We run overhead installation crews on many sites, and we own, issue and repair their equipment ourselves.
We need a passive shoulder support exoskeleton: a worn frame that carries part of the weight of both arms, without any power supply.

1. At its highest setting it must give 4.9 kg (48 N) of support at each upper arm. The wearer must be able to set it by hand to any value down to 1.5 kg or less, and read the setting.
2. Support should be strongest with the upper arm near level and almost gone when the arm hangs.
3. Each arm needs at least 120 degrees of lift and 90 degrees of sweep between forward and sideways, with nothing to operate while working.
4. The support must not press on the shoulders that it is meant to relieve.
5. Units are shared. One unit must fit hip girths of 900 to 1,150 mm, and adjust by at least 90 mm for back length and 25 mm for upper-arm length. This must need no tools, and a knock must not release a setting.
6. Complete mass: no more than 3.2 kg.
7. It works from -20 to +40 °C, in dust, with no lubrication by the crews.
8. Load-carrying parts should last 500,000 full arm lifts at the highest setting.
9. One person must be able to put it on and take it off quickly, using fastenings within reach at the front and on the arms.
10. The textiles must come away from the hard parts without tools, for washing.
11. Our workshop must be able to replace worn or broken parts with common hand tools.
12. We expect to take 1,000 units a year. This is a middle-priced product: cost matters, but so do repairs over its life.

Processes, materials and suppliers are open.

---

**What the arms ask of the frame**

1. **Load.** The cup sits 160 to 190 mm from the shoulder pivot. At the middle length, 48 N x 0.175 m = 8.4 N m with the arm level. The belt carries both supports and the product's weight: 2 x 48 + 28 = 124 N.

2. **Energy.** If torque rises and falls like a half sine over 138° of lift, its mean is 5.3 N m. The spring must then store 5.3 x 2.41 = 13 J a side.

**A spring that is also the back post**

3. **Load to the hips.** Hanging the frame from shoulder straps would put those 124 N on the wrong joint. Each frame therefore stands in a socket on a padded belt. The shoulder harness only keeps it upright.

4. **Leaf, not a spring at the shoulder.** A torsion spring for 13 J needs only about 15 cm³ of wire at 1,200 MPa. But it sits beside the moving arm and still needs a stiff post down to the belt. A leaf behind the shoulder blade does both jobs. A cable ties its foot to a short lever on the arm: lowering the arm bows the leaf, and raising it gets the work back.

5. **Leaf size.** The leaf is 40 x 2 mm, with 355 mm free between clamps. Its stiffness is 206,000 x 26.7 / 355 = 15.5 N m per radian. Its free bow is 15°. Bowing from 44° to 102° stores 0.5 x 15.5 x (1.52² - 0.51²) = 16 J, which covers the need. Mean bending stress is 206,000 x 1 x 1.52 / 355 = 880 MPa, with an estimated local peak of 1,150 MPa. This calls for 51CrV4, hardened after rolling, shot-peened and preset. A carbon laminate of equal stiffness would save roughly 0.2 kg a side, but needs laminating tools and can hide damage. The mass limit leaves room for steel.

**Making the push fade as the arm drops**

6. **Kinked lever.** The lever is kinked 35° from the arm bar's line, so the cable's leverage peaks near level. As the arm hangs, the cable comes close to the pivot. A 12 mm post, 17 mm high, stops it from crossing over and reversing the push.

7. **Stepless force.** Notches would mean unhooking a loaded cable. Instead an M6 x 1 screw moves a brass nut from 15 to 63 mm from the pivot, past four marks. Its 3.4° lead angle is below the friction angle, so it holds itself. At 160 N, thread and collar need about 0.2 N m, or 7 N on a crank 30 mm out. The crank folds into a groove, which also stops the screw from turning.

8. **Shoulder pivot.** The cable pulls an estimated 235 N at most, 40 mm out from the link. The 8 mm pin is bent by 235 x 34.6 / 48 = 170 MPa at its root, against 350 MPa for cold-drawn 303 bar. That covers yield only: the sharp corner at its flange needs a radius, and its fatigue a sum. The outer bush takes 235 x 31.3 / 10.2 = 720 N, about 20 MPa. The bushes are dry plastic and replaceable. The 2 mm rope breaks at 2.2 kN, nine times its load.

**Following the wearer without a motor**

9. **Two upright hinges.** The foot swivels 62° in the belt, within limits set by the straps. The top hinge swings 55° between solid stops. The axes are parallel with the arm raised, so together they give 117°. One hinge at the belt alone would stop at 62°.

10. **Link and arm.** The link is 5 mm 6061-T6, bent 67° over a 19 mm radius to reach round the shoulder. Its two M4 screws, 15 mm apart, pass an estimated 17 N m, or 1.1 kN each. They are class 10.9, tightened to 3 N m. The arm bar is a 20 x 8 mm 6063 profile. At its first lock hole, 48 x 130 / 200 = 31 MPa in bending. The cup's load, 78 mm inboard, adds a twist of 3.7 N m, whose stress is still to be worked out. A polyurethane buffer ends the lift at both stops.

**Settings that survive a knock**

11. **Pinch locks.** A friction clamp can slip and invites overtightening. Here two buttons with hooked teeth enter holes 40 mm apart in one side of the rail. Either one alone holds, and both must be pinched to release. The same button serves both slides: 100 mm of height in 10 mm steps, and arm positions 0, 15 and 30 mm out. Windows show both settings.

12. **Belt and cups.** Each belt half is about 450 mm from its back edge to the front middle. With a 217 mm gap behind, and 50 mm taken off for padding, the girth is about 1,065 mm. The rear strap and front overlap take it from roughly 880 to 1,165 mm. The cups turn freely on latched axles. Each cup's short strap snaps onto two press studs, which hold it when it is slack too. Riveted on, it would have to be washed with the shell.

**Making 1,000 a year**

- Housings, top and hinge covers, and cups: injection moulded PA6-GF30 V0, with 1° draft for plain two-plate moulds. The cup's axle hole slants 24° to the pull, and its stud holes 3°, so they are drilled. Lever shells, lids and pivot covers are PA6; sockets are acetal; buffers and cable covers are TPU.
- The height housing has lock bays and cable seats on both sides, so one mould serves left and right. Kinked or offset pieces need handed moulds.
- Leaf, link and plates: laser cut, so they need no blanking dies.
- Hinge blocks and lever cores: milled 6061, with reamed bush bores.
- Pins, screw and nut: turned.
- Belt and shoulder pieces: die cut. Webbing: laser cut, which seals its edges.
- Bought: flanged bushes, dowels, spring pins, screws, buckles, press studs, and cables with swaged eye and ball.
- There is no wiring or hose. The only line is one sheathed cable a side, free to swivel at both ends.

**Order of assembly and service**

1. Press stop pins and bushes into the hinge blocks and lever cores.
2. Fit nut, lead screw, crank and guide plate. Add the arm bar and lever lid, and close the slider over its buttons.
3. Pin the foot in the height tube. Close the housing over nut plate, tube, buttons and cable ball.
4. Screw the link to its hinge pin, clamp the leaf to the hinge block, mount the arm, and fit the lever shell, which the cable will cross. Then clamp the leaf's foot to the housing.
5. With the arm up, bow the leaf in a fixture and hook on the cable. Fit the remaining covers.
6. Sew the harness. Pass each tube through its loop, enter the foot turned half round, turn it back, and snap on the top clip.
7. Press the studs into the cup shells, snap on the straps and push in the pads. Latch on the cups, and measure torque against angle on both sides.

For washing, first take each arm by the cup, free the catch that point 9 below asks for, and let the arm up to its stop. Then unlatch the cups, pull off their pads, unsnap their straps, unclip the top straps, turn each frame half round and lift it out, drawing its tube through the harness loop.

**Check against the brief**

1. Support: narrowly missed. The estimate is 4.8 kg at the last mark. At the longest arm setting, 8.5 N m / 0.19 m = 45 N, or 4.6 kg, even before the arm's own weight. The leaf must be at least 48 x 0.19 / 8.5 = 1.07 times as wide, plus an allowance for that weight and for errors in the estimate; its covers must widen with it, and the loaded parts be worked out again. The first mark gives an estimated 1.2 kg, but with the wider leaf and the shortest arm at least 1.2 x 1.07 x 175 / 160 = 1.4 kg. If the full allowance takes it past 1.5 kg, the screw must reach further out in place of some of that width. Stepless setting with marks: met; its lower limit is still to be checked.
2. Torque curve: to be tested. A hanging arm should keep an estimated 0.4 to 1.2 N m.
3. Movement: lift met, 138° in the hinge alone. Sweep is 117° by geometry with the arm raised. It is to be tested on wearers, because straps limit the swivel and the bowing leaf tips the top hinge.
4. Shoulders: the vertical load goes to the belt; strap pressure is to be tested.
5. Fit: met for the arm, with 30 mm. Missed for the back: the frame adjusts by 100 mm, but the harness can't follow it 70 mm up from the drawn setting. The brace straps, sewn on at both ends, need buckles, and the side straps longer tails than 64 mm. Girth is about 880 to 1,165 mm by geometry, to be tried on wearers. Each slide lock holds on one button; the belt's buckle and front closure are to be knock-tested.
6. Mass: 2.85 kg as modelled. The changes named here may add no more than 3.2 - 2.85 = 0.35 kg, so the changed product must be weighed.
7. Climate and dust: all bearings run dry; function at -20 °C and in dust is to be tested. At +40 °C the 2.5 mm nylon wall clamped by the leaf's root screws can creep and slacken them; it needs metal sleeves.
8. Life: to be tested. The leaf is estimated at a million strokes at the last mark; bush wear is unknown. Each lift also bends the cable round its guide post, only 12 / 2 = 6 rope diameters across. Its fatigue life must be worked out, and the post widened if that falls short.
9. Putting on and off: hook-and-loop belt, chest buckle and arm hooks are within reach; the time is to be tested. Opened with the arm down, a cup would fly up with as much as 16 J behind it. A hand-set catch at the shoulder pivot must first hold the arm where it hangs, which differs from mark to mark, and no knock may free it.
10. Washing: met. Belt and harness keep only their sewn-in plastic pieces. On the cups the pad pulls off and the strap unsnaps, with its buckle, hook and stud sockets. The strap pulls across the studs; whether a knock or a snag can open them is to be tested.
11. Repairs: met for cups, sliders, and spring, top and pivot covers, with two hex keys and a cross-head driver. Met for textiles too: a worn strap is sewn in, so they are stocked as whole spares and changed by hand. Missed for the parts that the taut cable loads or traps, such as leaf, hinges, lever covers and height housing, which need the bowing fixture first. The cable needs a threaded lower end, clear of the lever's guide post, that spanners can slacken and lock again at its set length, its travel to be worked out.
12. Price: not costed; parts, tooling and repairs must be priced before release. The handed moulds are the main tooling burden.

Weak spots to be cured: the leaf needs a daily look for cracks, and the cable is exposed and can snag. A close fabric sleeve that opens for that look must be tested to hold a breaking leaf. A removable stretch panel, tried through every movement, must close the changing gap between leaf and cable. The slider's seam has screws only along one side and at the tip, and may open an estimated 1 to 2 mm on the other at the last mark. The first life test must watch it. As it could nip the arm, that side needs fasteners too; if they widen the slider, it must still clear the height housing when the arm hangs at the last mark.

The model below has none of the changes that are still needed. All of them hold up its release.

design.py (build123d, millimetres) builds the pieces and their assembly, and ends with product, the parts list, where each made piece names the folder of its shop programs. Part 1 of 3:

FILE: design.py
"""The wearer faces -y, and the wearer's left is at +x."""
from collections import namedtuple
from functools import cache
from math import acos, atan, atan2, ceil, copysign, cos, degrees, hypot, radians, sin, tan

from build123d import *


DRAFT = 1
WALL = 2.2
SLIDE = 0.15  # play on each side of what slides in a moulding

# ---------------------------------------------------------------- outlines, drafted bodies, bent sheet

def turned(corners, angle):
    """The corners (x, y[, radius]) turned about the origin."""
    c, s = cos(radians(angle)), sin(radians(angle))
    return [(x * c - y * s, x * s + y * c, *r) for x, y, *r in corners]


def moved(corners, dx, dy):
    return [(x + dx, y + dy, *r) for x, y, *r in corners]


def about_x(half):
    """A whole outline from the half on one side of the x axis."""
    return half + [(x, -y, *r) for x, y, *r in reversed(half) if y]


def about_y(half):
    return half + [(-x, y, *r) for x, y, *r in reversed(half) if x]


def rect(x0, x1, y0, y1, r=0):
    return [(x0, y0, r), (x1, y0, r), (x1, y1, r), (x0, y1, r)]


def inset(corners, by):
    """The outline drawn in all round; outer corners tighten and inner ones open."""
    points = [Vector(c[0], c[1]) for c in corners]
    hand = copysign(1, sum(a.cross(b).Z for a, b in zip(points, points[1:] + points[:1])))
    out = []
    for k, (point, corner) in enumerate(zip(points, corners)):
        a, b = (point - points[k - 1]).normalized(), (points[(k + 1) % len(points)] - point).normalized()
        to = point + Vector(0, 0, hand).cross(a + b) * (by / (1 + a.dot(b)))
        r = corner[2] if len(corner) > 2 else 0
        out.append((to.X, to.Y, r and max(r - by * copysign(1, hand * a.cross(b).Z), 0.3)))
    return out


def outline(corners):
    """The face inside corners (x, y[, radius])."""
    points, turns = [Vector(c[0], c[1]) for c in corners], []
    for k, (point, corner) in enumerate(zip(points, corners)):
        a, b = (points[k - 1] - point).normalized(), (points[(k + 1) % len(points)] - point).normalized()
        r, half = corner[2] if len(corner) > 2 else 0, radians(a.get_angle(b)) / 2
        turns.append([point + a * (r / tan(half)), point + (a + b).normalized() * (r / sin(half) - r), point + b * (r / tan(half))] if r else [point])
    edges = []
    for this, after in zip(turns, turns[1:] + turns[:1]):
        edges += [Edge.make_three_point_arc(*this)] if len(this) > 1 else []
        edges += [Edge.make_line(this[-1], after[0])] if (after[0] - this[-1]).length > 1e-6 else []
    return Face(Wire(edges))


def drafted(corners, z0, z1, edge=0, draft=DRAFT):
    """The outline at z0, drawn in by the draft up to z1, with a bevel of size edge at that end."""
    slope, way = tan(radians(draft)), copysign(1, z1 - z0)
    levels = [(z0, 0), (z1 - way * edge, (abs(z1 - z0) - edge) * slope)] + [(z1, abs(z1 - z0) * slope + edge)] * bool(edge)
    return Solid.make_loft([Pos(0, 0, z) * outline(inset(corners, by)).outer_wire() for z, by in levels], ruled=True)


def prism(corners, z0, z1):
    return Solid.extrude(Pos(0, 0, z0) * outline(corners), (0, 0, z1 - z0))


def peg(x, y, d, z0, z1, draft=DRAFT):
    """A round boss or core pin, d across at z0 and drawn in toward z1; with no draft, a plain cylinder."""
    at, high = Plane((x, y, z0), z_dir=(0, 0, z1 - z0)), abs(z1 - z0)
    return Solid.make_cone(d / 2, d / 2 - high * tan(radians(draft)), high, at) if draft else Solid.make_cylinder(d / 2, high, at)


def bore(at, along, d, depth, point=118):
    """A drilled hole, with the drill's point under its full depth."""
    side = outline([(0, 0), (d / 2, 0), (d / 2, depth), (0, depth + d / 2 / tan(radians(point / 2)))])
    return Plane(at, z_dir=along).location * Solid.revolve(Plane.XZ * side, 360, Axis.Z)


def spun(profile):
    """A body of revolution about z from (diameter, z) points."""
    return Solid.revolve(Plane.XZ * outline([(d / 2, *rest) for d, *rest in profile]), 360, Axis.Z)


def cut(*solids):
    add(list(solids), mode=Mode.SUBTRACT)


def bends_of(path):
    """A sheet's path is runs (mm) and bends (angle, radius[, skew]); a positive angle folds toward +z.
    Gives each bend's start on the flat, angle, radius and skew, and where the flat lies before and after it."""
    s, lies = 0, Location()
    for step in path:
        if not isinstance(step, tuple):
            s += step
            continue
        angle, radius, skew = (*step, 0)[:3]
        line, centre, wide = Pos(s, 0) * Rot(0, 0, skew), Pos(0, 0, copysign(radius, angle)), radius * radians(abs(angle))
        then = lies * line * centre * Rot(0, -angle, 0) * centre.inverse() * Pos(-wide, 0) * line.inverse()
        yield s, angle, radius, skew, lies, then
        s, lies = s + wide / cos(radians(skew)), then


def length_of(path):
    return sum(step[1] * radians(abs(step[0])) / cos(radians((*step, 0)[2])) if isinstance(step, tuple) else step for step in path)


def on_path(path, s):
    """The place on the path at s: x along it, z square to the sheet."""
    lies = Location()
    for start, angle, radius, skew, before, after in bends_of(path):
        part = (s - start) / length_of([(angle, radius, skew)])
        if part > 0:
            lies = after if part >= 1 else before * next(bends_of([start, (angle * part, radius, skew)]))[5]
    return lies * Pos(s, 0)


def curled(face, angle, radius, low, high):
    """A face that starts at x = 0, wrapped over one bend: the part of a tube that a wedge of its outline cuts out."""
    way, half, box = copysign(1, angle), radians(abs(angle)) / 2, face.bounding_box()
    inner, outer = sorted((radius - way * low, radius - way * high))

    def seen(edge, depth):
        points = [Vector(depth * tan(p.X / radius - half), p.Y, -way * depth) for p in edge.positions([k / 8 for k in range(9)])]
        run = edge @ 1 - edge @ 0
        square = edge.geom_type == GeomType.LINE and min(abs(run.X), abs(run.Y)) < 1e-6
        return Edge.make_line(points[0], points[-1]) if square else Edge.make_spline(points, parameters=list(range(9)))

    def wall(a, b):
        return Face(Wire.make_polygon([a @ 0, a @ 1, b @ 1, b @ 0])) if a.geom_type == GeomType.LINE else Face.make_surface_from_curves(a, b)

    wires = [face.outer_wire(), *face.inner_wires()]
    ends = [[[seen(edge, depth) for edge in wire.edges()] for wire in wires] for depth in (0.8 * inner * cos(half), outer + 1)]
    walls = [wall(a, b) for near, far in zip(*ends) for a, b in zip(near, far)]
    wedge = Solid(Shell(walls + [Face(Wire(end[0]), [Wire(hole) for hole in end[1:]]) for end in ends]))
    tube = Solid.revolve(outline(rect(inner, outer, box.min.Y - 1, box.max.Y + 1)), 180, Axis((0, 0, 0), (0, way, 0)))
    return [Pos(0, 0, way * radius) * Rot(0, -angle / 2, 0) * solid for solid in tube.intersect(wedge).solids()]


def bent(path, face, low, high):
    """The face as a sheet that lies between the heights low and high over its path."""
    rest, parts, lies, steps = [face], [], Location(), []
    for step in path:
        count = ceil(abs(step[0]) / 80) if isinstance(step, tuple) else 0
        steps += [(step[0] / count, *step[1:])] * count if count else [step]

    def up_to(line):
        across = Plane(line * Rot(0, 90, 0))
        faces = [part for face in rest for side in face.split(across, Keep.BOTH) if side for part in (side if isinstance(side, list) else [side])]
        rest[:] = [face for face in faces if across.to_local_coords(face.center()).Z > 0]
        return [face for face in faces if across.to_local_coords(face.center()).Z <= 0]

    def flat(faces):
        return [lies * Solid.extrude(Pos(0, 0, low) * face, (0, 0, high - low)) for face in faces]

    for s, angle, radius, skew, before, after in bends_of(steps):
        line = Pos(s, 0) * Rot(0, 0, skew)
        parts += flat(up_to(line))
        for part in up_to(line * Pos(radius * radians(abs(angle)), 0)):
            parts += [before * line * solid for solid in curled(line.inverse() * part, angle, radius, low, high)]
        lies = after
    parts += flat(rest)
    return (parts[0].fuse(*parts[1:], glue=True, tol=1e-5) if parts[1:] else parts[0]).solid()


Sheet = namedtuple("Sheet", "path face low high")


def formed(sheet):
    with BuildPart() as piece:
        add(bent(*sheet))
    return piece.part


def flipped(sheet):
    """The same blank for the other side, mirrored in its XZ plane."""
    path = [(*step[:2], -step[2]) if isinstance(step, tuple) and step[2:] else step for step in sheet.path]
    return Sheet(path, sheet.face.mirror(Plane.XZ), sheet.low, sheet.high)


def through(points):
    """The path along corners (x, z[, radius]), from the first to the last."""
    ways = [Vector(b[0] - a[0], b[1] - a[1]) for a, b in zip(points, points[1:])]
    path, used = [], 0
    for before, after, corner in zip(ways, ways[1:], points[1:]):
        turn = degrees(atan2(before.cross(after).Z, before.dot(after)))
        lead = corner[2] * tan(radians(abs(turn)) / 2)
        path += [before.length - used - lead, (turn, corner[2])]
        used = lead
    return path + [ways[-1].length - used]


def eye(radius, tail, thick):
    """A strap's end: round a bar, back down onto itself, and along itself for the stitches."""
    close, ease = radians(12), 10
    run = (radius * (1 + cos(close)) - ease * (1 - cos(close)) - thick - 0.05) / sin(close)
    return [(180 + degrees(close), radius), run, (-degrees(close), ease), tail]


def webbing(path, wide, thick):
    return Sheet(path, outline(rect(0, length_of(path), -wide / 2, wide / 2)), -thick / 2, thick / 2)


def rim(corners, wide):
    """The binding round an outline; its ends meet at the outline's far end."""
    far = max(x for x, *_ in corners)
    middle = sum(y for x, y, *_ in corners if x == far) / 2
    return outline(corners).cut(outline(inset(corners, wide)), outline(rect(far - 2 * wide, far + 1, middle - 0.8, middle + 0.8))).face()


def draped(start, path, lands, radius, tail):
    """A strap's path from start, carried on until it meets the plane of the place lands and lies down on it."""
    ahead = Plane((start * on_path(path, length_of(path))).inverse() * lands)
    up = ahead.z_dir
    angle, skew = acos(up.Z), atan(up.Y / up.X)
    return [*path, ahead.origin.dot(up) / up.X - radius * tan(angle / 2) / cos(skew), (-copysign(degrees(angle), up.X), radius, degrees(skew)), tail]


def other(place):
    """The place of a left-hand piece's mirror image (in its YZ plane) on the wearer's right."""
    plane = Plane(place)
    origin, x, z = (Vector(-v.X, v.Y, v.Z) for v in (plane.origin, plane.x_dir, plane.z_dir))
    return Plane(origin, -x, z).location


def opposite(place):
    """The same for a piece that is mirrored in its XZ plane."""
    return other(place) * Rot(0, 0, 180)


def pair(left, right, even="YZ"):
    """The places on both sides of a piece that is its own mirror image in that plane; both lists are given as on the left."""
    turn = {"YZ": Location(), "XZ": Rot(0, 0, 180), "XY": Rot(0, 180, 0)}[even]
    return [*left, *(other(place) * turn for place in right)]


def both(*places, even="YZ"):
    return pair(places, places, even)


def mirrored(part):
    with BuildPart() as piece:
        add(part.mirror(Plane.YZ))
    return piece.part


# ---------------------------------------------------------------- sizes of one frame, from the hip outward

# A1, belt hinge
SOCKET_X, SOCKET_Y, SOCKET_TOP = 197, 68, 118
FRAME_YAW, SWIVEL_RANGE = 22, (-22, 40)
SOCKET_D, SOCKET_LONG, SOCKET_FLANGE_D, SOCKET_FLANGE = 15, 45, 17, 3
FOOT_D, FOOT_LONG, FOOT_COLLAR_D = 8, 38, 12
FOOT_COLLAR, FOOT_SPIGOT_D, FOOT_SPIGOT = 2, 7.9, 22
KEY_TOP, KEY_HIGH, KEY_FLAT = -30, 3.4, 2.6  # the foot's groove, and the flat that passes the socket's key after half a turn
FOOT_PIN_Z = 14
FIN, FIN_LONG, FIN_HIGH = 1.4, 24, 22  # the socket's sewing fin

# S1, height slide
TUBE, TUBE_WALL, TUBE_BEND_R, LEAN = 12, 2, 50, 18
KNEE_Z, HOUSING_SET, TUBE_END = 180, 42, 160  # the tube's bend; the housing above it; the tube's end in the housing
HEIGHT_RANGE, HEIGHT_PITCH = (-30, 70), 10
LOCK_HOLE_D, STOP_PIN_D, TUBE_STOP_Y = 5, 3, 154
HOUSING_HALF, HOUSING_BODY, SLEEVE_HALF, HOUSING_LONG, HOUSING_DEEP = 22, 100, 17.5, 198, 9
HOUSING_OUTLINE = about_y([(HOUSING_HALF, 0, 12), (HOUSING_HALF, HOUSING_BODY, 3), (SLEEVE_HALF, HOUSING_BODY, 1), (SLEEVE_HALF, HOUSING_LONG, 5)])
HOUSING_FLOOR = TUBE / 2 + 0.2
HOUSING_SCREWS = about_y([(15, 69), (9.5, 191)])
CAP_SCREWS, CAP_SEAT = about_y([(11.5, 7.5)]), -HOUSING_DEEP - 1.2
HEIGHT_LOCK_Y, HEIGHT_WINDOW_Y = 37, 33
HEIGHT_WINDOW = rect(-4.5, 4.5, HEIGHT_WINDOW_Y - 6, HEIGHT_WINDOW_Y + 6, 1)
HEIGHT_LABEL = about_y([(18.5, 5, 12), (18.5, 47, 1.5)])
LABEL = 0.5
ANCHOR, BALL_D, BALL_NECK_D, BALL_NECK = (14.3, 84, 2), 10, 3.4, 11  # the cable's ball end; the housing has a seat on each side
ANCHOR_SLOT = [(13.4, 85, 1), (16.4, 85, 1), (18.9, 91), (25, 91), (25, 106), (14.7, 106), (13.5, 92)]  # the neck swings between two lips, which hold the ball
ANCHOR_FLARE, ANCHOR_LEAN = 2.6, 1.5  # the slot opens toward the front, and leans outward with the cable

# Pinch lock of both slides: u runs out from the rail's edge, v along it
PAWL, PAWL_PIVOT, PAWL_PIN_D, PAWL_SWING, TOOTH_V = 4, (4.2, 8), 4, 20, 20
PAWL_WALL_U, PAWL_GAP, PAWL_NECK_V = 16, (4.8, 15.4), 9  # pinched, the neck meets the end of the wall's gap
PAWL_SPRING_U, PAWL_SPRING_V, PAWL_SPRING_D, PAWL_SPRING_WIRE, PAWL_SPRING_FREE = 10.5, 6.5, 4.5, 0.5, 18
PAWL_OUTLINE = [(0.8, 4.5, 2.5), (7.5, 4.5), (7.5, PAWL_SPRING_V), (13, PAWL_SPRING_V), (13, PAWL_NECK_V), (17.5, PAWL_NECK_V),
                (17.5, 15), (6, 15, 1), (4.5, 23.5, 1.5), (0, 23.5), (0, 18), (0.8, 18)]
# Each tooth is curved about its pivot, so that no load lifts it. It bears on the far edge of its hole; the other way, it hooks
# behind the rail's wall, and so holds if the other button is knocked in.
TOOTH_ARC, TOOTH_PLAY, TOOTH_CLEAR = (10, 42), 0.12, 0.45  # its gap to the far edge, and to the rail when pinched
TOOTH_R = hypot(PAWL_PIVOT[0], TOOTH_V + LOCK_HOLE_D / 2 - PAWL_PIVOT[1]) - TOOTH_PLAY
TOOTH_D, TOOTH_RAKE = 3.1, 0.3  # it thickens toward its end, so that the load draws the hook in
BUTTON_OUTLINE, BUTTON_WIDE = [(17, 8), (24, 8, 1.2), (24, 13, 1.2), (17, 19)], 11

# F, leaf
LEAF_WIDE, LEAF_THICK, LEAF_R, LEAF_BOW, LEAF_FREE_BOW = 40, 2, 462, 44, 15
BOW_RANGE = (-20, 58)
LEAF_ROOT, LEAF_SPLAY = (0, 62, -19.5), 8  # in the housing, and how far it leans back from it
CLAMP_LONG, CLAMP_HEEL, CLAMP_WIDE, CLAMP_THICK = 30, 3, 16, 2
CLAMP_PITCH, NUT_PLATE_WIDE, NUT_PLATE_THICK, SEAT_WALL = 16, 12, 4, 2.5
CAP_OUTLINE = about_y([(23, -1, 13), (23, 65, 2.5)])
CAP_SIDE = [(-2, -15), (30, -22.9), (66, -27.9)]  # its back, as (y, z)

# A2, top hinge: upright as drawn. With the arm raised it points at the cable's anchor; as the leaf bows, the cable swings the arm inward
SWING_AT, SWING_RANGE = (16, 26, 8.5), (-45, 10)
PIN_D, BUSH_D, BUSH_LONG, BUSH_FLANGE_D, BUSH_FLANGE = 8, 10, 4.5, 15, 1  # the bushes are sold oversize, to grip in a bore of this size
PIN_FIT = PIN_D - 0.04
LUG_GAP, LUG, LUG_HALF, BLOCK_HALF = 28, 5.5, 7, 8.2  # the block stands proud of the leaf's edge
BLOCK_OUT, BLOCK_FRONT, BLOCK_FOOT, BLOCK_TOP = 22.5, 20.3, -3, 58
PIN_LONG, PIN_FLAT, LINK_SCREW_PITCH = 37, 3, 15
# Swung inward, the link's face meets the end of a dowel that stands in the block; swung outward, its tail meets the block
SWING_STOP_D, SWING_STOP_LONG, SWING_STOP_AT, SWING_STOP_MOUTH = 5, 30, (2, 6.7), 5.8  # it lies above the hinge pin's middle, and ahead of it
HEAD_OUTLINE, HEAD_WALL, HEAD_BACK = [(-25, -6, 3), (25, -6, 3), (25, 63, 18), (-25, 63, 13)], 2, -7.8
HEAD_WINDOW = rect(21, 27, 10, 41)
STUD, STUD_BASE, STUD_NECK_D = (-3, 53), 2.3, 6.4
CLIP_THICK, CLIP_BAR_Y, CLIP_TURN = 3, -19, -16
HEAD_SCREW, HEAD_JOIN, HEAD_JOIN_SEAT = (16, 1.5), (-14, 38), 11

# Shoulder link
LINK_THICK, LINK_WIDE, LINK_ROOT_WIDE, LINK_TAIL = 5, 32, 25.6, 6.5
LINK_ROOT, LINK_BEND, LINK_BEND_R = 9.7, 67, 19  # the hard plate bends no tighter
LINK_REACH, LINK_DROP, LINK_SLOPE, LINK_END_R = 47.7, 54, 50, 19
PIVOT_COVER_R, PIVOT_COVER_LONG, PIVOT_COVER_HIGH, PIVOT_SCREW_X = 20.5, 29, 6.5, 20

# A3, elevation hinge; z runs outward from the link's face. The leaf's bow adds to the hinge's range, the more the higher the mark:
# the hinge ends where the arm hangs at the first mark, and before the slider meets the height housing at the last.
ARM_LEAN, LIFT_RANGE, KINK = 11, (0, 138), 35
PIVOT_FLANGE_D, PIVOT_SPIGOT, PIVOT_SEAT, PIVOT_WELL_D, WASHER_D = 18, 4.8, 21.2, 16, 12
POST_R, POST_D, POST_LONG = 16.5, 6, 18
POST_END, BUFFER_D, BUFFER_LONG = -3.6, 10, 7

# S2, force adjuster; x runs along the lever. From the first mark to the last the level arm gets 2.4 to 8.5 N m,
# which leaves 1.2 to 4.8 kg at the cup; the cable pulls 235 N at most.
CORE_HALF, CORE_LONG, CORE_ARM, CORE_LOW, CORE_HIGH = 13.3, 80, 44, 6.5, 23.5
LEVER_HALF, LEVER_LONG, LEVER_ARM, LEVER_LOW, LEVER_HIGH = 16, 92, 47, 4, 30.5
SCREW_Z, SCREW_D, SCREW_PITCH = 16.5, 6, 1
SCREW_TIP, SCREW_HEAD_D, SCREW_HEAD = 11, 10, 12
FORCE_SET, FORCE_ENDS, FORCE_MARKS = 48, (15, 63), 4  # the cable's distance from A3
NUT_D, NUT_FLOOR, NUT_STUD_D = 14, 10, 8
NUT_THREAD, NUT_RELIEF_D = 8, 6.5  # the thread is short, so that the nut rocks under the cable without bending the screw
CHANNEL, CHANNEL_ENDS, CORNER_R = 14.2, (7.6, 73), 3.2
WELL_GAP = 12.8  # the pivot's well opens into the channel
GUIDE_THICK, GUIDE_END_SCREWS, SHELL_SCREWS = 3, about_x([(76.5, -9)]), about_x([(7, 9.3)])
GUIDE_MID_SCREWS = about_x([(39, -10.1)])  # in notches of the plate, which they hold down where the nut lifts it
GUIDE_SCREWS = GUIDE_END_SCREWS + GUIDE_MID_SCREWS
SHELL_SEATS = (LEVER_HIGH, LEVER_HIGH - 1.7)  # the screw that the cable passes over is sunk
SHELL_PAD = about_y([(4.6, -5.2), (4.6, 4.6, 4.4)])  # under that screw, tied to the wall
CABLE_GUIDE, CABLE_GUIDE_D, CABLE_GUIDE_HIGH, CABLE_GUIDE_ROUND = (-13, 5), 12, 17, 1.5
POINTER_SEAT, POINTER_D, POINTER_THICK, POINTER_HUB = LEVER_HIGH + 0.3, 7.2, 2.5, 4
LID_SCREW_X, LEVER_JOIN, LEVER_JOIN_SEAT = 32.5, (84.6, 9), 7
CRANK_X, CRANK_HUB, CRANK_THICK = 87, 3.5, 5
CRANK_ARM, CRANK_GRIP, CRANK_PIN_D = 4.5, 36, 2
EYE_Z, EYE_D, EYE_THICK, EYE_PIN_D = 40, 13, 3, 6
FERRULE_D, FERRULE_END, ROPE_D = 5, 18, 3
CLIP_GROOVE_D, CLIP_GROOVE = 4, 0.75  # DIN 6799

# S3, arm length, and A4, cup pivot; the slider's origin is on A4
BAR_WIDE, BAR_THICK, BAR_Z = 20, 8, 18.5
BAR_PLAY = 0.15  # on each side of the raw profile, in the core's pocket
BAR_WALL, BAR_VOID, BAR_VOID_R = 1.2, 4, 0.8  # the profile is hollow behind each edge, where the pawls hook in
BAR_ENDS, BAR_SCREWS, BAR_STOP_X = (14, 146), (25, 40), 141
ARM_LONG, ARM_PITCH, ARM_TRAVEL, BAR_OFFSET = 160, 15, 30, 6
ARM_SET = {"Left": ARM_PITCH, "Right": 0}
SLIDER_HALF, SLIDER_MOUTH, SLIDER_HIGH, SLIDER_LOW, SLIDER_FACET = 20, -107, 15, -9, 7
SLIDER_OUTLINE = about_x([(SLIDER_MOUTH, -SLIDER_HALF, 2.5), (12.5, -SLIDER_HALF, 7), (21, -10, 8)])
ARM_LOCK_X, ARM_WINDOW_X = -80, -73
SLIDER_SCREWS = [(ARM_LOCK_X, -8), (-32, -11), (14.5, 0)]
TIP_PILOT = 10  # the last screw's hole ends a wall below the facet
ARM_WINDOW, ARM_LABEL = rect(ARM_WINDOW_X - 5, ARM_WINDOW_X + 5, BAR_OFFSET - 4, BAR_OFFSET + 4, 1), rect(-103, -63, BAR_OFFSET - 9, BAR_OFFSET + 9, 1.5)
LATCH, LATCH_HALF, LATCH_TRAVEL, LATCH_HOOK, LATCH_NECK = 4, 7.3, 2, 6, 15.5
LATCH_SPRING_D, LATCH_SPRING_WIRE, LATCH_SPRING_FREE = 4, 0.4, 13
AXLE_GROOVE_D, AXLE_TIP, AXLE_COLLAR_D, AXLE_FOOT = 5, 7, 20, -15.5
CUP_TURNS = {"Left": 59, "Right": 51}

# Cup: a hook, the wing in front of the arm, and the curve under it
CUP_WALL, CUP_R, WING_R, WING_ANGLE, CUP_ANGLE = 3, 61, 125, 32, 80
PAD_ANGLE, CUP_HALF, CUP_HUB, CUP_PULL = 92, 37, 1.2, 24
CUP_PATH = [13, (WING_ANGLE + CUP_PULL, 4), (-WING_ANGLE, WING_R), (-PAD_ANGLE, CUP_R)]
PAD_SKIN, PAD_THICK, PAD_HALF = 4, 8, 44
CATCH_D, CATCH_ANGLE, CATCH_Y = 4, 32, 17
SNAP_ANGLE, SNAP_Y, SNAP_D, SNAP_EYE_D = 21, 10, 4, 6  # the strap's press studs, and the holes for their sockets in the webbing
FLAP_THICK, FLAP_LONG = 4, 104
FLAP_BENDS = {"Left": (61, 30, 0), "Right": (26, 30, -45)}

# Standard parts
BUTTON_HEADS = {3: (5.7, 1.65, 2), 4: (7.6, 2.2, 2.5)}  # ISO 7380: across, high, socket
TAPPING_D, TAPPING_LONG, PILOT_D, BOSS_D, WELL_D = 2.9, 16, 2.4, 6.4, 6.2
CLEAR = {2.9: 3.2, 3: 3.4, 4: 4.5}
TAP_DRILL = {3: 2.5, 4: 3.3, 6: 5}
SUNK_HEAD_D = 9
DOWEL_GRIP = 0.02  # a dowel's hole is reamed this much under size

# ---------------------------------------------------------------- the left frame's skeleton

FRAME = Pos(SOCKET_X, SOCKET_Y) * Rot(0, 0, FRAME_YAW)
SOCKET = FRAME * Pos(0, 0, SOCKET_TOP)
IN_HOUSING = Pos(0, 0, KNEE_Z - SOCKET_TOP) * Rot(90 - LEAN, 0, 0) * Pos(0, HOUSING_SET)
HOUSING = SOCKET * IN_HOUSING  # x outward, y up the tube, z forward
SEAT = Pos(*LEAF_ROOT) * Rot(-LEAF_SPLAY, 0, 0) * Pos(0, -CLAMP_LONG)
LEAF_PATH = [CLAMP_LONG, (LEAF_BOW, LEAF_R), CLAMP_LONG]
LEAF_LONG = length_of(LEAF_PATH)
CLAMP_HOLES = [(CLAMP_LONG + side * CLAMP_PITCH) / 2 for side in (-1, 1)]
LEAF = HOUSING * SEAT * Rot(0, 0, 90)
HEAD = LEAF * on_path(LEAF_PATH, LEAF_LONG - CLAMP_LONG) * Rot(0, 0, -90)
HEAD_LEAN = LEAF_BOW - LEAN - LEAF_SPLAY
IN_SWING = Pos(*SWING_AT) * Rot(-HEAD_LEAN, 0, 0)
SWING = HEAD * IN_SWING
LINK = SWING * Pos(-LINK_TAIL, 0, -PIN_FLAT - LINK_THICK / 2)
LINK_PATH = [LINK_TAIL + LINK_ROOT, (LINK_BEND, LINK_BEND_R + LINK_THICK / 2), LINK_REACH]
LINK_END = Pos(length_of(LINK_PATH), -LINK_DROP) * Rot(0, 0, 180 - LINK_SLOPE)  # on the flat: x runs back up the link
ON_LINK_END = on_path(LINK_PATH, length_of(LINK_PATH)) * Pos(0, -LINK_DROP) * Rot(0, 0, 180 - LINK_SLOPE)
POST_ANGLE = 90 - LINK_SLOPE + ARM_LEAN
ARM = LINK * ON_LINK_END * Rot(0, 0, -POST_ANGLE) * Pos(0, 0, -LINK_THICK / 2) * Rot(180, 0, 0)  # x along the arm, z outward
LEVER = ARM * Rot(0, 0, 180 + KINK)
ARM_ANGLE = 180 - KINK  # the arm, seen from the lever
SLIDERS = {side: ARM * Pos(ARM_LONG + out, -BAR_OFFSET, BAR_Z) for side, out in ARM_SET.items()}
IN_HEIGHT_LOCK = Pos(TUBE / 2, HEIGHT_LOCK_Y)
IN_ARM_LOCK = Pos(ARM_LOCK_X, BAR_OFFSET - BAR_WIDE / 2) * Rot(0, 0, -90)
HEAD_FRONT = BLOCK_FRONT + WALL
CLIP = HEAD * Pos(*STUD, HEAD_FRONT + STUD_BASE) * Rot(0, 0, CLIP_TURN)

# The cable runs from the nut's stud to the ball in the housing
BALL_AT = (HOUSING * Pos(*ANCHOR)).position
NUT = LEVER * Pos(FORCE_SET, 0)
TO_BALL = (NUT.inverse() * Pos(BALL_AT)).position
EYE = NUT * Pos(0, 0, EYE_Z) * Rot(0, 0, degrees(atan2(TO_BALL.Y, TO_BALL.X)))
ROPE_KNEE = Vector(FERRULE_END + 2, 0, 0)
ROPE_END = (EYE.inverse() * Pos(BALL_AT)).position
ROPE_WAY = (ROPE_END - ROPE_KNEE).normalized()
BALL = EYE * Plane(ROPE_END, x_dir=(0, 1, 0), z_dir=-ROPE_WAY).location

AXLE_S = length_of(CUP_PATH[:3])


def cup_s(angle):
    """How far along the cup's path a place lies that is this many degrees past the axle."""
    return AXLE_S + CUP_R * radians(angle)


def on_cup(angle):
    return on_path(CUP_PATH, cup_s(angle))


IN_CUP = Pos(0, 0, AXLE_FOOT - CUP_HUB) * Rot(0, 0, 90) * on_cup(0).inverse()
AS_LEFT_CUPS = {side: slider * Rot(0, 0, -CUP_TURNS[side]) * IN_CUP for side, slider in SLIDERS.items()}
CUPS = {"Left": AS_LEFT_CUPS["Left"], "Right": opposite(AS_LEFT_CUPS["Right"])}


# ---------------------------------------------------------------- features that the mouldings share

def bosses(points, floor, tip=0):
    add([peg(x, y, BOSS_D, floor + copysign(0.3, floor - tip), tip) for x, y in points])


def pilots(points, mouth, end):
    cut(*(peg(x, y, PILOT_D, mouth, end, 0.7) for x, y in points))


def clearances(points, d, z0, z1):
    cut(*(peg(x, y, CLEAR[d], z0, z1, 0) for x, y in points))


def well(x, y, face, seat):
    """The recess for a screw's head."""
    return peg(x, y, WELL_D + 2 * abs(face - seat) * tan(radians(DRAFT)), face + copysign(1, face - seat), seat)


def ribs(outlines, floor, tip):
    add([drafted(corners, floor + copysign(0.3, floor - tip), tip, draft=0.5) for corners in outlines])


def pawl_gaps(at, side):
    return [at * prism(rect(PAWL_WALL_U - 2.8, PAWL_WALL_U + 1, *(way * v for v in PAWL_GAP)), -side, side * (PAWL / 2 + SLIDE)) for way in (1, -1)]


def pawl_bearings(at, floor):
    side, (u, v) = copysign(1, floor), PAWL_PIVOT
    for way in (1, -1):
        add(at * peg(u, way * v, 7.4, floor + 0.3 * side, side * (PAWL / 2 + SLIDE)))
        cut(at * peg(u, way * v, PAWL_PIN_D + 0.25, side * PAWL / 2, floor, 0.5))
    cut(*pawl_gaps(at, side))


def side_view(corners, half):
    """A body across x from an outline of (y, z)."""
    return Plane.YZ.location * prism(corners, -half, half)


# ---------------------------------------------------------------- belt hinge and height slide

@cache
def make_left_belt_socket():
    """Its fin is sewn in between the two wings of the belt's pocket."""
    with BuildPart() as socket:
        add(peg(0, 0, SOCKET_D + 0.35, -SOCKET_FLANGE, -SOCKET_LONG, 0.5))
        add(peg(0, 0, SOCKET_FLANGE_D, -SOCKET_FLANGE, 0))
        add(drafted(turned(rect(-FIN_LONG, 0, -SOCKET_D / 2, FIN - SOCKET_D / 2), -BELT_CORNER - FRAME_YAW),
                    -SOCKET_FLANGE, -SOCKET_FLANGE - FIN_HIGH, draft=0.5))
        cut(peg(0, 0, FOOT_D + 0.7, 0, KEY_TOP - 0.2, 0.5), peg(0, 0, FOOT_D + 0.6, -SOCKET_LONG, KEY_TOP - KEY_HIGH + 0.2, 0.5))
        cut(peg(0, 0, FOOT_D + 0.2, 0, -SOCKET_LONG, 0) & prism(rect(-FOOT_D, KEY_FLAT + SLIDE, -FOOT_D, FOOT_D), -SOCKET_LONG, 0))  # leaves the key
    return socket.part


def make_right_belt_socket():
    return mirrored(make_left_belt_socket())


FOOT_PROFILE = [(FOOT_D - 1.6, -FOOT_LONG), (FOOT_D, 0.8 - FOOT_LONG), (FOOT_D, KEY_TOP - KEY_HIGH),
                (2 * KEY_FLAT, KEY_TOP - KEY_HIGH), (2 * KEY_FLAT, KEY_TOP), (FOOT_D, KEY_TOP),
                (FOOT_D, 0), (FOOT_COLLAR_D, 0), (FOOT_COLLAR_D, FOOT_COLLAR), (FOOT_SPIGOT_D, FOOT_COLLAR),
                (FOOT_SPIGOT_D, FOOT_COLLAR + FOOT_SPIGOT - 0.8), (FOOT_SPIGOT_D - 1.6, FOOT_COLLAR + FOOT_SPIGOT)]


def make_foot():
    with BuildPart() as foot:
        add(spun([(0, -FOOT_LONG), *FOOT_PROFILE, (0, FOOT_COLLAR + FOOT_SPIGOT)]))
        cut(prism(rect(-FOOT_D, -KEY_FLAT, -FOOT_D, FOOT_D), -FOOT_LONG, KEY_TOP - KEY_HIGH))
        cut(bore((-FOOT_D, 0, FOOT_PIN_Z), (1, 0, 0), STOP_PIN_D, 2 * FOOT_D))
    return foot.part


LOCK_HOLES_Y = range(HEIGHT_LOCK_Y - TOOTH_V + HEIGHT_RANGE[0], HEIGHT_LOCK_Y + TOOTH_V + HEIGHT_RANGE[1] + 1, HEIGHT_PITCH)
HEIGHT_TICKS_Y = range(HEIGHT_WINDOW_Y + HEIGHT_RANGE[0], HEIGHT_WINDOW_Y + HEIGHT_RANGE[1] + 1, HEIGHT_PITCH)
TICK, TICK_LONG, TICK_DEEP = 1, 6, 0.2


def make_height_tube():
    with BuildPart() as tube:
        with BuildLine():
            FilletPolyline((0, 0, FOOT_COLLAR), (0, 0, KNEE_Z - SOCKET_TOP), (IN_HOUSING * Pos(0, TUBE_END)).position, radius=TUBE_BEND_R)
        with BuildSketch(Plane.XY.offset(FOOT_COLLAR)):
            RectangleRounded(TUBE, TUBE, 1)
            Rectangle(TUBE - 2 * TUBE_WALL, TUBE - 2 * TUBE_WALL, mode=Mode.SUBTRACT)
        sweep()
        cut(*(IN_HOUSING * bore((-TUBE, y, 0), (1, 0, 0), LOCK_HOLE_D, 2 * TUBE) for y in LOCK_HOLES_Y))
        cut(IN_HOUSING * bore((-TUBE, TUBE_STOP_Y, 0), (1, 0, 0), STOP_PIN_D, 2 * TUBE), bore((-TUBE, 0, FOOT_PIN_Z), (1, 0, 0), STOP_PIN_D, 2 * TUBE))
        with BuildSketch(Plane(IN_HOUSING).offset(TUBE / 2)):
            with Locations([(0, y) for y in HEIGHT_TICKS_Y]):
                SlotOverall(TICK_LONG, TICK)
        extrude(amount=-TICK_DEEP, mode=Mode.SUBTRACT)
    return tube.part


HEIGHT_LOCKS = [IN_HEIGHT_LOCK, Rot(0, 0, 180) * Pos(TUBE / 2, -HEIGHT_LOCK_Y)]  # a bay on each side: one housing serves both frames


def tube_mouth(side):
    return drafted(rect(-HOUSING_FLOOR - 0.05, HOUSING_FLOOR + 0.05, -1, 4), 0, side * HOUSING_FLOOR, draft=0.5)


def housing_half(side, edge):
    floor, guide = side * HOUSING_FLOOR, TUBE / 2 + SLIDE
    add(drafted(HOUSING_OUTLINE, 0, side * HOUSING_DEEP, edge))
    cut(drafted(inset(HOUSING_OUTLINE, WALL), 0, floor), tube_mouth(side))
    ribs([rect(way * guide, way * (guide + 1.9), 63, HOUSING_LONG - 1) for way in (1, -1)], floor, 0)
    bosses(HOUSING_SCREWS + CAP_SCREWS, floor)
    for at in HEIGHT_LOCKS:
        pawl_bearings(at, floor)


def stop_slot(side):
    """The tube's cross pin runs here, and its ends stop the slide."""
    reach = STOP_PIN_D / 2
    return prism(rect(-8.3, 8.3, TUBE_STOP_Y - HEIGHT_RANGE[1] - reach, TUBE_STOP_Y - HEIGHT_RANGE[0] + reach), -side, side * (reach + 0.2))


def anchor_slots():
    levels = [(ANCHOR_SLOT, 0), (moved(inset(ANCHOR_SLOT, -ANCHOR_FLARE), ANCHOR_LEAN, 0), HOUSING_DEEP + 2)]
    slot = Solid.make_loft([Pos(0, 0, z) * outline(corners).outer_wire() for corners, z in levels], ruled=True)
    return [slot, slot.mirror(Plane.YZ)]


def make_height_housing():
    x, y, z = ANCHOR
    with BuildPart() as housing:
        housing_half(1, 2.5)
        add([peg(way * x, y, BALL_D + 3.8, HOUSING_FLOOR + 0.3, 0) for way in (1, -1)])
        add([prism(rect(way * (x + 1), way * (HOUSING_HALF - 1.5), y, ANCHOR_SLOT[2][1] + 1), HOUSING_FLOOR + 0.3, 0) for way in (1, -1)])  # ties the outer lip to the wall
        deck = HOUSING_DEEP - 0.2
        add([drafted(corners, deck, HOUSING_DEEP + 1.4, 0.4) for corners in (rect(-19, 19, 50, 52), rect(-19, 19, 72.5, 74.5), rect(-10, 10, 98, 100))])
        add([drafted(rect(u - 1, u + 1, 51, end), deck, HOUSING_DEEP + 1.3, 0.4) for u, end in ((-17.5, 73.5), (-4, 73.5), (4, 73.5), (17.5, 73.5))])
        add([drafted(rect(u - 1, u + 1, 73.5, HOUSING_LONG - 6), deck, HOUSING_DEEP + 1, 0.4) for u in (-8.5, 8.5)])
        for way in (1, -1):
            cut(Pos(way * x, y) * spun([(0, -1), (BALL_D + 0.2, -1), (BALL_D + 0.2, z + BALL_D / 2 + 0.1, BALL_D / 2 + 0.09), (0, z + BALL_D / 2 + 0.1)]))
        cut(*anchor_slots(), stop_slot(1), prism(HEIGHT_WINDOW, HOUSING_FLOOR - 1, HOUSING_DEEP),
            prism(inset(HEIGHT_LABEL, -0.2), HOUSING_DEEP - LABEL, HOUSING_DEEP + 1))
        pilots(HOUSING_SCREWS + CAP_SCREWS, 0, TAPPING_LONG - HOUSING_DEEP + 0.6)
    return housing.part


SEAT_Y = (LEAF_ROOT[1] - CLAMP_LONG - 3, LEAF_ROOT[1] + 2)


def nut_pocket():
    """Open toward the tube, and closed by a wall that is parallel to the leaf."""
    room = drafted(rect(-NUT_PLATE_WIDE / 2 - 0.35, NUT_PLATE_WIDE / 2 + 0.35, SEAT_Y[0] + 2, SEAT_Y[1] - 1.2), -HOUSING_FLOOR + 0.1, -20)
    return room.split(Plane(SEAT).offset(LEAF_THICK / 2 + SEAT_WALL), Keep.TOP)


def make_housing_back():
    x, y, z = ANCHOR
    low, high = SEAT_Y
    with BuildPart() as back:
        housing_half(-1, 0.6)
        add([peg(way * x, y, 4.2, -HOUSING_FLOOR - 0.3, z - BALL_D / 2 - 0.05) for way in (1, -1)])  # these keep the ball in its seat
        seat = drafted(rect(-20, 20, low, high + 0.8, 1.5), 0.2 - HOUSING_DEEP, -20).split(Plane(SEAT).offset(LEAF_THICK / 2), Keep.TOP)
        add(seat.cut(*(drafted(rect(way * 8.2, way * 18, low + 2, high - 1.2, 1), -20, -HOUSING_DEEP) for way in (1, -1))))
        add(drafted(rect(-7, 7, low + 0.3, low + 2.7), -HOUSING_DEEP, -20).split(Plane(SEAT).offset(-LEAF_THICK / 2), Keep.TOP))  # the clamp plate's heel bears here
        cut(nut_pocket(), stop_slot(-1))
        cut(*(peg(0, (SEAT * Pos(0, s, 2)).position.Y, 5, -HOUSING_DEEP, -20, 0) for s in CLAMP_HOLES))
        clearances(HOUSING_SCREWS + CAP_SCREWS, TAPPING_D, 0, -HOUSING_DEEP)
    return back.part


def cap_body(wall):
    """The spring cap's outside, or with a wall the room in it."""
    side = [(-3, 0), *((y, z + wall) for y, z in CAP_SIDE), (67, 0)]
    return drafted(inset(CAP_OUTLINE, wall), -HOUSING_DEEP, -30) & side_view(side, 30)


def cap_mouth():
    return drafted(rect(-20.6, 20.6, 60, 67), -HOUSING_DEEP, LEAF_ROOT[2] - 2.2)


def cap_wells():
    return [well(x, y, -20, CAP_SEAT) for x, y in CAP_SCREWS]


def make_spring_cap():
    with BuildPart() as cap:
        add(cap_body(0))
        chamfer([edge for edge in cap.edges() if edge.bounding_box().max.Z < -14 and abs(edge.center().X) + 8 * (edge.center().Y < 0) > 7], 1.2)
        cut(cap_body(2), cap_mouth())
        add([peg(x, y, WELL_D + 3.8, -18, -HOUSING_DEEP) & cap_body(1) for x, y in CAP_SCREWS])
        cut(*cap_wells())
        clearances(CAP_SCREWS, TAPPING_D, 0, -20)
    return cap.part


def tooth():
    """A claw about the pivot. Its end lies parallel to the rail when the button is pinched."""
    sizes = [(TOOTH_ARC[0] + (TOOTH_ARC[1] - TOOTH_ARC[0]) * k / 4, TOOTH_D + TOOTH_RAKE * k / 4) for k in range(5)]
    claw = Solid.make_loft([Rot(0, 0, angle) * (Plane.YZ * disc(TOOTH_R - d / 2, 0, d)).outer_wire() for angle, d in sizes])
    clear = prism(rect(TOOTH_CLEAR - PAWL_PIVOT[0], TOOTH_R, 0, 2 * TOOTH_R), -PAWL, PAWL)
    return Pos(*PAWL_PIVOT) * (claw & Rot(0, 0, PAWL_SWING) * clear)


def make_pinch_button():
    with BuildPart() as button:
        add(prism(PAWL_OUTLINE, -PAWL / 2, PAWL / 2))
        add(tooth())
        add(prism(rect(PAWL_SPRING_U - 1.15, PAWL_SPRING_U + 1.15, PAWL_SPRING_V - 2.5, PAWL_SPRING_V + 1), -1.15, 1.15))  # the spring's spigot
        for side in (1, -1):
            add([drafted(BUTTON_OUTLINE, 0, side * BUTTON_WIDE / 2, 0.7), peg(*PAWL_PIVOT, PAWL_PIN_D, 0, side * (PAWL / 2 + 2.5), 0)])
            cut(peg(20, 11.6, 3, side * BUTTON_WIDE / 2, side * 0.8), peg(*PAWL_PIVOT, 1.6, side * (PAWL / 2 + 2.5), side * 0.8))  # cored against sink
    return button.part


def coil(d, wire, long):
    with BuildPart() as spring:
        with BuildSketch():
            Circle(d / 2)
            Circle(d / 2 - wire, mode=Mode.SUBTRACT)
        extrude(amount=long)
    return spring.part


def make_pinch_spring():
    return coil(PAWL_SPRING_D, PAWL_SPRING_WIRE, 2 * PAWL_SPRING_V)


def flat(corners, thick, *holes):
    return Sheet([], outline(corners).cut(*map(outline, holes)).face() if holes else outline(corners), 0, thick)


HEIGHT_SCALE = flat(HEIGHT_LABEL, LABEL, HEIGHT_WINDOW)
ARM_SCALE = flat(ARM_LABEL, LABEL, ARM_WINDOW)


def make_height_label():
    return formed(HEIGHT_SCALE)


def make_arm_label():
    return formed(ARM_SCALE)


# ---------------------------------------------------------------- leaf and top hinge

def disc(x, y, d):
    return Pos(x, y) * Face(Wire.make_circle(d / 2))


LEAF_OUTLINE = about_x([(0, 8, 2), (10, 8), (20, LEAF_WIDE / 2, 3), (LEAF_LONG - 20, LEAF_WIDE / 2, 3), (LEAF_LONG - 10, 8), (LEAF_LONG, 8, 2)])
LEAF_BLANK = Sheet(LEAF_PATH, outline(LEAF_OUTLINE).cut(*(disc(x, 0, CLEAR[4]) for s in CLAMP_HOLES for x in (s, LEAF_LONG - s))).face(),
                   -LEAF_THICK / 2, LEAF_THICK / 2)
CLAMP_BLANK = Sheet([], outline(rect(-CLAMP_WIDE / 2, CLAMP_WIDE / 2, -CLAMP_HEEL, CLAMP_LONG, 2)).cut(*(disc(0, s, CLEAR[4]) for s in CLAMP_HOLES)).face(),
                    0, CLAMP_THICK)
NUT_BLANK = flat(rect(-NUT_PLATE_WIDE / 2, NUT_PLATE_WIDE / 2, 1, CLAMP_LONG - 1, 2), NUT_PLATE_THICK)


def make_leaf():
    return formed(LEAF_BLANK)


def make_clamp_plate():
    return formed(CLAMP_BLANK)


def make_nut_plate():
    with BuildPart() as plate:
        add(bent(*NUT_BLANK))
        with Locations([(0, s) for s in CLAMP_HOLES]):
            Hole(2)
    return plate.part


def by_pin(along, ahead, r=0):
    """A corner of the hinge block's side view (y, z), measured from the hinge pin's middle."""
    point = (IN_SWING * Pos(0, along, ahead)).position
    return point.Y, point.Z, r


def on_lug(z, r=0):
    """Where the lower lug's face passes the height z."""
    y, at, _ = by_pin(-LUG_GAP / 2, 0)
    return y + (z - at) * tan(radians(HEAD_LEAN)), z, r


BLOCK_BACK = LEAF_THICK / 2
UPPER_LUG = [by_pin(LUG_GAP / 2, -LUG_HALF), by_pin(LUG_GAP / 2 + LUG, -LUG_HALF), by_pin(LUG_GAP / 2 + LUG, LUG_HALF, 1), by_pin(LUG_GAP / 2, LUG_HALF, 1)]
LOWER_LUG = [(BLOCK_FOOT, BLOCK_BACK, 1), on_lug(BLOCK_BACK), on_lug(BLOCK_FRONT), (BLOCK_FOOT, BLOCK_FRONT, 1)]
BLOCK_SPINE = [LOWER_LUG[0], (CLAMP_LONG + 3, BLOCK_BACK, 6.5), *UPPER_LUG[:2], (BLOCK_TOP, 7, 3), (BLOCK_TOP, BLOCK_FRONT, 1), LOWER_LUG[-1]]
SWING_STOP_HOLE = (BLOCK_HALF, *by_pin(*SWING_STOP_AT)[:2])
SWING_IN = radians(-SWING_RANGE[0])
SWING_STOP_TIP = ((SWING_STOP_AT[1] - SWING_STOP_D / 2) * cos(SWING_IN) + PIN_FLAT) / sin(SWING_IN) + SWING_STOP_D / 10  # it is pressed in to this height
BUSH_BORE_DEEP = LUG_GAP + 2 * LUG + 0.5
BLOCK_TAPS = [((0, CLAMP_HOLES[0], BLOCK_BACK), 1, 4, 8), ((0, CLAMP_HOLES[1], BLOCK_BACK), 1, 4, 8),
              ((*STUD, BLOCK_FRONT), -1, 4, 10), ((*HEAD_SCREW, BLOCK_FRONT), -1, 3, 7)]  # at, way, size, depth


def tapped(at, along, d, deep):
    """A blind tapped hole, drilled three pitches deeper than its thread."""
    cut(Solid.make_cylinder(d / 2, deep, Plane(at, z_dir=along)), bore(at, along, TAP_DRILL[d], deep + 3 * (d - TAP_DRILL[d])))


@cache
def make_left_hinge_block():
    with BuildPart() as block:
        add(Plane.YZ.location * prism(BLOCK_SPINE, -BLOCK_HALF, BLOCK_HALF))
        add([Plane.YZ.location * prism(lug, BLOCK_HALF, BLOCK_OUT) for lug in (LOWER_LUG, UPPER_LUG)])
        with Locations(Plane(SWING_STOP_HOLE, z_dir=(1, 0, 0))):
            CounterSinkHole((SWING_STOP_D - DOWEL_GRIP) / 2, SWING_STOP_MOUTH / 2, 2 * BLOCK_HALF, 90)
        cut(IN_SWING * bore((0, LUG_GAP / 2 + LUG, 0), (0, -1, 0), BUSH_D, BUSH_BORE_DEEP))
        for at, way, d, deep in BLOCK_TAPS:
            tapped(at, (0, 0, way), d, deep)
    return block.part


def make_right_hinge_block():
    return mirrored(make_left_hinge_block())


PIN_PROFILE = [(PIN_FIT - 1, -PIN_LONG / 2), (PIN_FIT, 0.5 - PIN_LONG / 2), (PIN_FIT, PIN_LONG / 2 - 0.5), (PIN_FIT - 1, PIN_LONG / 2)]
PIN_FLAT_LONG = LINK_ROOT_WIDE + 0.4


def make_hinge_pin():
    """Its axis is z; the link lies on the flat at +y."""
    with BuildPart() as pin:
        add(spun([(0, -PIN_LONG / 2), *PIN_PROFILE, (0, PIN_LONG / 2)]))
        cut(prism(rect(-PIN_D, PIN_D, PIN_FLAT, PIN_D), -PIN_FLAT_LONG / 2, PIN_FLAT_LONG / 2))
        cut(*(bore((0, PIN_D, way * LINK_SCREW_PITCH / 2), (0, -1, 0), 4, 2 * PIN_D) for way in (1, -1)))
    return pin.part


def head_window(z):
    return drafted(HEAD_WINDOW, BLOCK_BACK, z)


def leaf_mouth():
    return prism(rect(-LEAF_WIDE / 2 - 0.4, LEAF_WIDE / 2 + 0.4, -7, -3), BLOCK_BACK + 0.4, -BLOCK_BACK - 0.4)


HEAD_WINDOW_Z = (-5.2, 17.6)


@cache
def make_left_top_cover():
    floor = HEAD_BACK + HEAD_WALL
    with BuildPart() as cover:
        add(drafted(HEAD_OUTLINE, BLOCK_BACK, HEAD_BACK, 2))
        add(drafted([(-22, -3.5, 1.5), (22, -3.5, 1.5), (22, 20, 3), (0, 32, 38), (-22, 20, 3)], HEAD_BACK + 0.2, HEAD_BACK - 0.9, 0.7))
        cut(drafted(inset(HEAD_OUTLINE, HEAD_WALL), BLOCK_BACK, floor), head_window(HEAD_WINDOW_Z[0]), leaf_mouth())
        bosses([HEAD_JOIN], floor, BLOCK_BACK)
        ribs([rect(way * (CLAMP_WIDE / 2 + SLIDE), way * (CLAMP_WIDE / 2 + 1.7), 2, 10) for way in (1, -1)], floor, -LEAF_THICK / 2 - 0.1)  # astride the clamp plate
        pilots([HEAD_JOIN], BLOCK_BACK, floor)
    return cover.part


def make_right_top_cover():
    return mirrored(make_left_top_cover())

STUD_TOP = HEAD_FRONT + STUD_BASE + CLIP_THICK + 0.1


@cache
def make_left_hinge_cover():
    with BuildPart() as cover:
        add(drafted(HEAD_OUTLINE, BLOCK_BACK, HEAD_FRONT, 2.2))
        cut(drafted(inset(HEAD_OUTLINE, HEAD_WALL), BLOCK_BACK, BLOCK_FRONT), head_window(HEAD_WINDOW_Z[1]), leaf_mouth())
        add([peg(*STUD, 9.5, HEAD_FRONT, HEAD_FRONT + STUD_BASE), peg(*STUD, STUD_NECK_D, HEAD_FRONT + STUD_BASE, STUD_TOP, 0)])  # the harness clip hangs here
        add([peg(*HEAD_JOIN, WELL_D + 3.8, BLOCK_FRONT + 0.3, HEAD_JOIN_SEAT - 2), peg(*HEAD_JOIN, BOSS_D, HEAD_JOIN_SEAT, BLOCK_BACK)])
        cut(well(*HEAD_JOIN, HEAD_FRONT, HEAD_JOIN_SEAT), peg(*STUD, 4.3, BLOCK_FRONT, STUD_TOP, 0))
        clearances([HEAD_JOIN], TAPPING_D, BLOCK_BACK, HEAD_FRONT)
        clearances([HEAD_SCREW], 3, BLOCK_FRONT, HEAD_FRONT)
    return cover.part


def make_right_hinge_cover():
    return mirrored(make_left_hinge_cover())


TOP_STRAP_WIDE = 25


def make_harness_clip():
    """Slit from its eye to the strap's slot, so that it springs over the stud's head."""
    slot = TOP_STRAP_WIDE / 2 + 0.6
    with BuildPart() as clip:
        add(prism(about_y([(slot + 2.8, CLIP_BAR_Y - 1.75, 2), (slot + 2.8, -12, 3), (11, -6, 6), (11, 11, 11)]), 0, CLIP_THICK))
        cut(peg(0, 0, STUD_NECK_D + 0.4, 0, CLIP_THICK, 0), prism(rect(-slot, slot, CLIP_BAR_Y + 1.75, CLIP_BAR_Y + 4.75, 1), 0, CLIP_THICK))
        cut(prism(rect(-0.7, 0.7, CLIP_BAR_Y + 3, 0), 0, CLIP_THICK), *(prism(rect(way * 5, way * 6.6, -11, 4.5, 0.8), 0, CLIP_THICK) for way in (1, -1)))
    return clip.part


# ---------------------------------------------------------------- shoulder link and elevation hinge

def link_blank():
    half, end = LINK_WIDE / 2, LINK_END.position
    knee, spread = end.X - LINK_DROP / tan(radians(LINK_SLOPE)), half * tan(radians(LINK_SLOPE / 2))
    tip = moved(turned([(0, -half), (0, half)], 180 - LINK_SLOPE), end.X, end.Y)
    root = [(LINK_TAIL + 17, -half), (LINK_TAIL + 12.5, -LINK_ROOT_WIDE / 2), (0, -LINK_ROOT_WIDE / 2, 1),
            (0, LINK_ROOT_WIDE / 2, 1), (LINK_TAIL + 12.5, LINK_ROOT_WIDE / 2), (LINK_TAIL + 17, half)]
    with BuildSketch() as blank:
        add(outline([*root, (knee + spread, half, 40), *tip, (knee - spread, -half, 10)]))
        with Locations(LINK_END):
            Circle(LINK_END_R)
    with BuildSketch() as track:  # the buffer runs here, and its ends stop the arm
        SlotArc(Edge.make_circle(POST_R + 0.1, start_angle=-POST_ANGLE - LIFT_RANGE[1], end_angle=-POST_ANGLE), BUFFER_D + 0.6)
    relief = LINK_END * track.face()
    return Sheet(LINK_PATH, blank.face().cut(relief).face(), -LINK_THICK / 2, LINK_THICK / 2)


LINK_BLANK = link_blank()


@cache
def make_left_shoulder_link():
    with BuildPart() as link:
        add(bent(*LINK_BLANK))
        with Locations(Pos(LINK_TAIL, 0, -LINK_THICK / 2) * Rot(180, 0, 0)):
            with GridLocations(0, LINK_SCREW_PITCH, 1, 2):
                CounterSinkHole(CLEAR[4] / 2, SUNK_HEAD_D / 2, LINK_THICK + 1, 90)
        cut(ON_LINK_END * peg(0, 0, PIN_D, -LINK_THICK, LINK_THICK, 0), ON_LINK_END * peg(PIVOT_SCREW_X, 0, 3, -LINK_THICK, LINK_THICK, 0))
    return link.part


def make_right_shoulder_link():
    with BuildPart() as link:
        add(make_left_shoulder_link().mirror(Plane.XZ))
    return link.part


PIVOT_FLANGE_TOP = CORE_LOW - BUSH_FLANGE - 0.05
PIVOT_END = PIVOT_SEAT + BUSH_FLANGE + 0.05
PIVOT_PROFILE = [(PIN_FIT - 0.8, -PIVOT_SPIGOT), (PIN_FIT, 0.4 - PIVOT_SPIGOT), (PIN_FIT, 0), (PIVOT_FLANGE_D, 0), (PIVOT_FLANGE_D, PIVOT_FLANGE_TOP),
                 (PIN_FIT, PIVOT_FLANGE_TOP), (PIN_FIT, PIVOT_END - 0.4), (PIN_FIT - 0.8, PIVOT_END)]
PIVOT_THREAD = 10


def make_elevation_pin():
    """From cold-drawn bar, 350 MPa: the cable bends its root with 170."""
    with BuildPart() as pin:
        add(spun([(0, -PIVOT_SPIGOT), *PIVOT_PROFILE, (0, PIVOT_END)]))
        cut(peg(0, 0, TAP_DRILL[4], -PIVOT_SPIGOT, PIVOT_END, 0))
        cut(peg(0, 0, 4, -PIVOT_SPIGOT, PIVOT_THREAD - PIVOT_SPIGOT, 0), peg(0, 0, 4, PIVOT_END, PIVOT_END - PIVOT_THREAD, 0))
    return pin.part


PIVOT_COVER_OUTLINE = about_x([(-PIVOT_COVER_R, -PIVOT_COVER_R, PIVOT_COVER_R), (8, -PIVOT_COVER_R, 20), (PIVOT_COVER_LONG, -LINK_WIDE / 2 - 2.4, 2.5)])
PIVOT_SCREW_SEAT = 3.2


def make_pivot_cover():
    floor = PIVOT_COVER_HIGH - 2
    with BuildPart() as cover:
        add(drafted(PIVOT_COVER_OUTLINE, 0, PIVOT_COVER_HIGH, 1.5))
        cut(drafted(inset(PIVOT_COVER_OUTLINE, 2), 0, floor))
        add([drafted(rect(PIVOT_COVER_LONG - 9, PIVOT_COVER_LONG - 3, way * (LINK_WIDE / 2 + SLIDE), way * (LINK_WIDE / 2 + 2.2)),
                     floor + 0.3, 1 - LINK_THICK, draft=0.6) for way in (1, -1)])  # astride the link
        add(peg(PIVOT_SCREW_X, 0, WELL_D + 3.4, floor + 0.3, 0))
        cut(well(PIVOT_SCREW_X, 0, PIVOT_COVER_HIGH, PIVOT_SCREW_SEAT))
        clearances([(PIVOT_SCREW_X, 0)], 3, 0, PIVOT_COVER_HIGH)
    return cover.part


BUFFER_BORE = POST_D - 0.3


def make_buffer():
    with BuildPart() as buffer:
        with BuildSketch():
            Circle(BUFFER_D / 2)
            Circle(BUFFER_BORE / 2, mode=Mode.SUBTRACT)
        extrude(amount=BUFFER_LONG)
    return buffer.part


# ---------------------------------------------------------------- force adjuster

def elbow(half, lever, arm, r):
    """The kinked outline of the lever and its collar."""
    inner = half * tan(radians(KINK / 2))
    return [(lever, -half, r), (lever, half, r), (inner, half, 6), *turned([(arm, -half, r), (arm, half, r)], ARM_ANGLE), (-inner, -half, half)]


def on_arm(x):
    return turned([(x, 0)], ARM_ANGLE)[0]


CORE_OUTLINE = elbow(CORE_HALF, CORE_LONG, CORE_ARM, 1.5)
LEVER_OUTLINE = elbow(LEVER_HALF, LEVER_LONG, LEVER_ARM, 3)
CHANNEL_OUTLINE = rect(*CHANNEL_ENDS, -CHANNEL / 2, CHANNEL / 2, CORNER_R)
BAR_POCKET = turned(rect(BAR_ENDS[0] - 3.5, CORE_ARM + 8, -BAR_WIDE / 2 - BAR_PLAY, BAR_WIDE / 2 + BAR_PLAY, CORNER_R), ARM_ANGLE)
BAR_FLOOR = BAR_Z - BAR_THICK / 2
GUIDE_THREAD, SCREW_BORE_D = 8, SCREW_D + 0.1
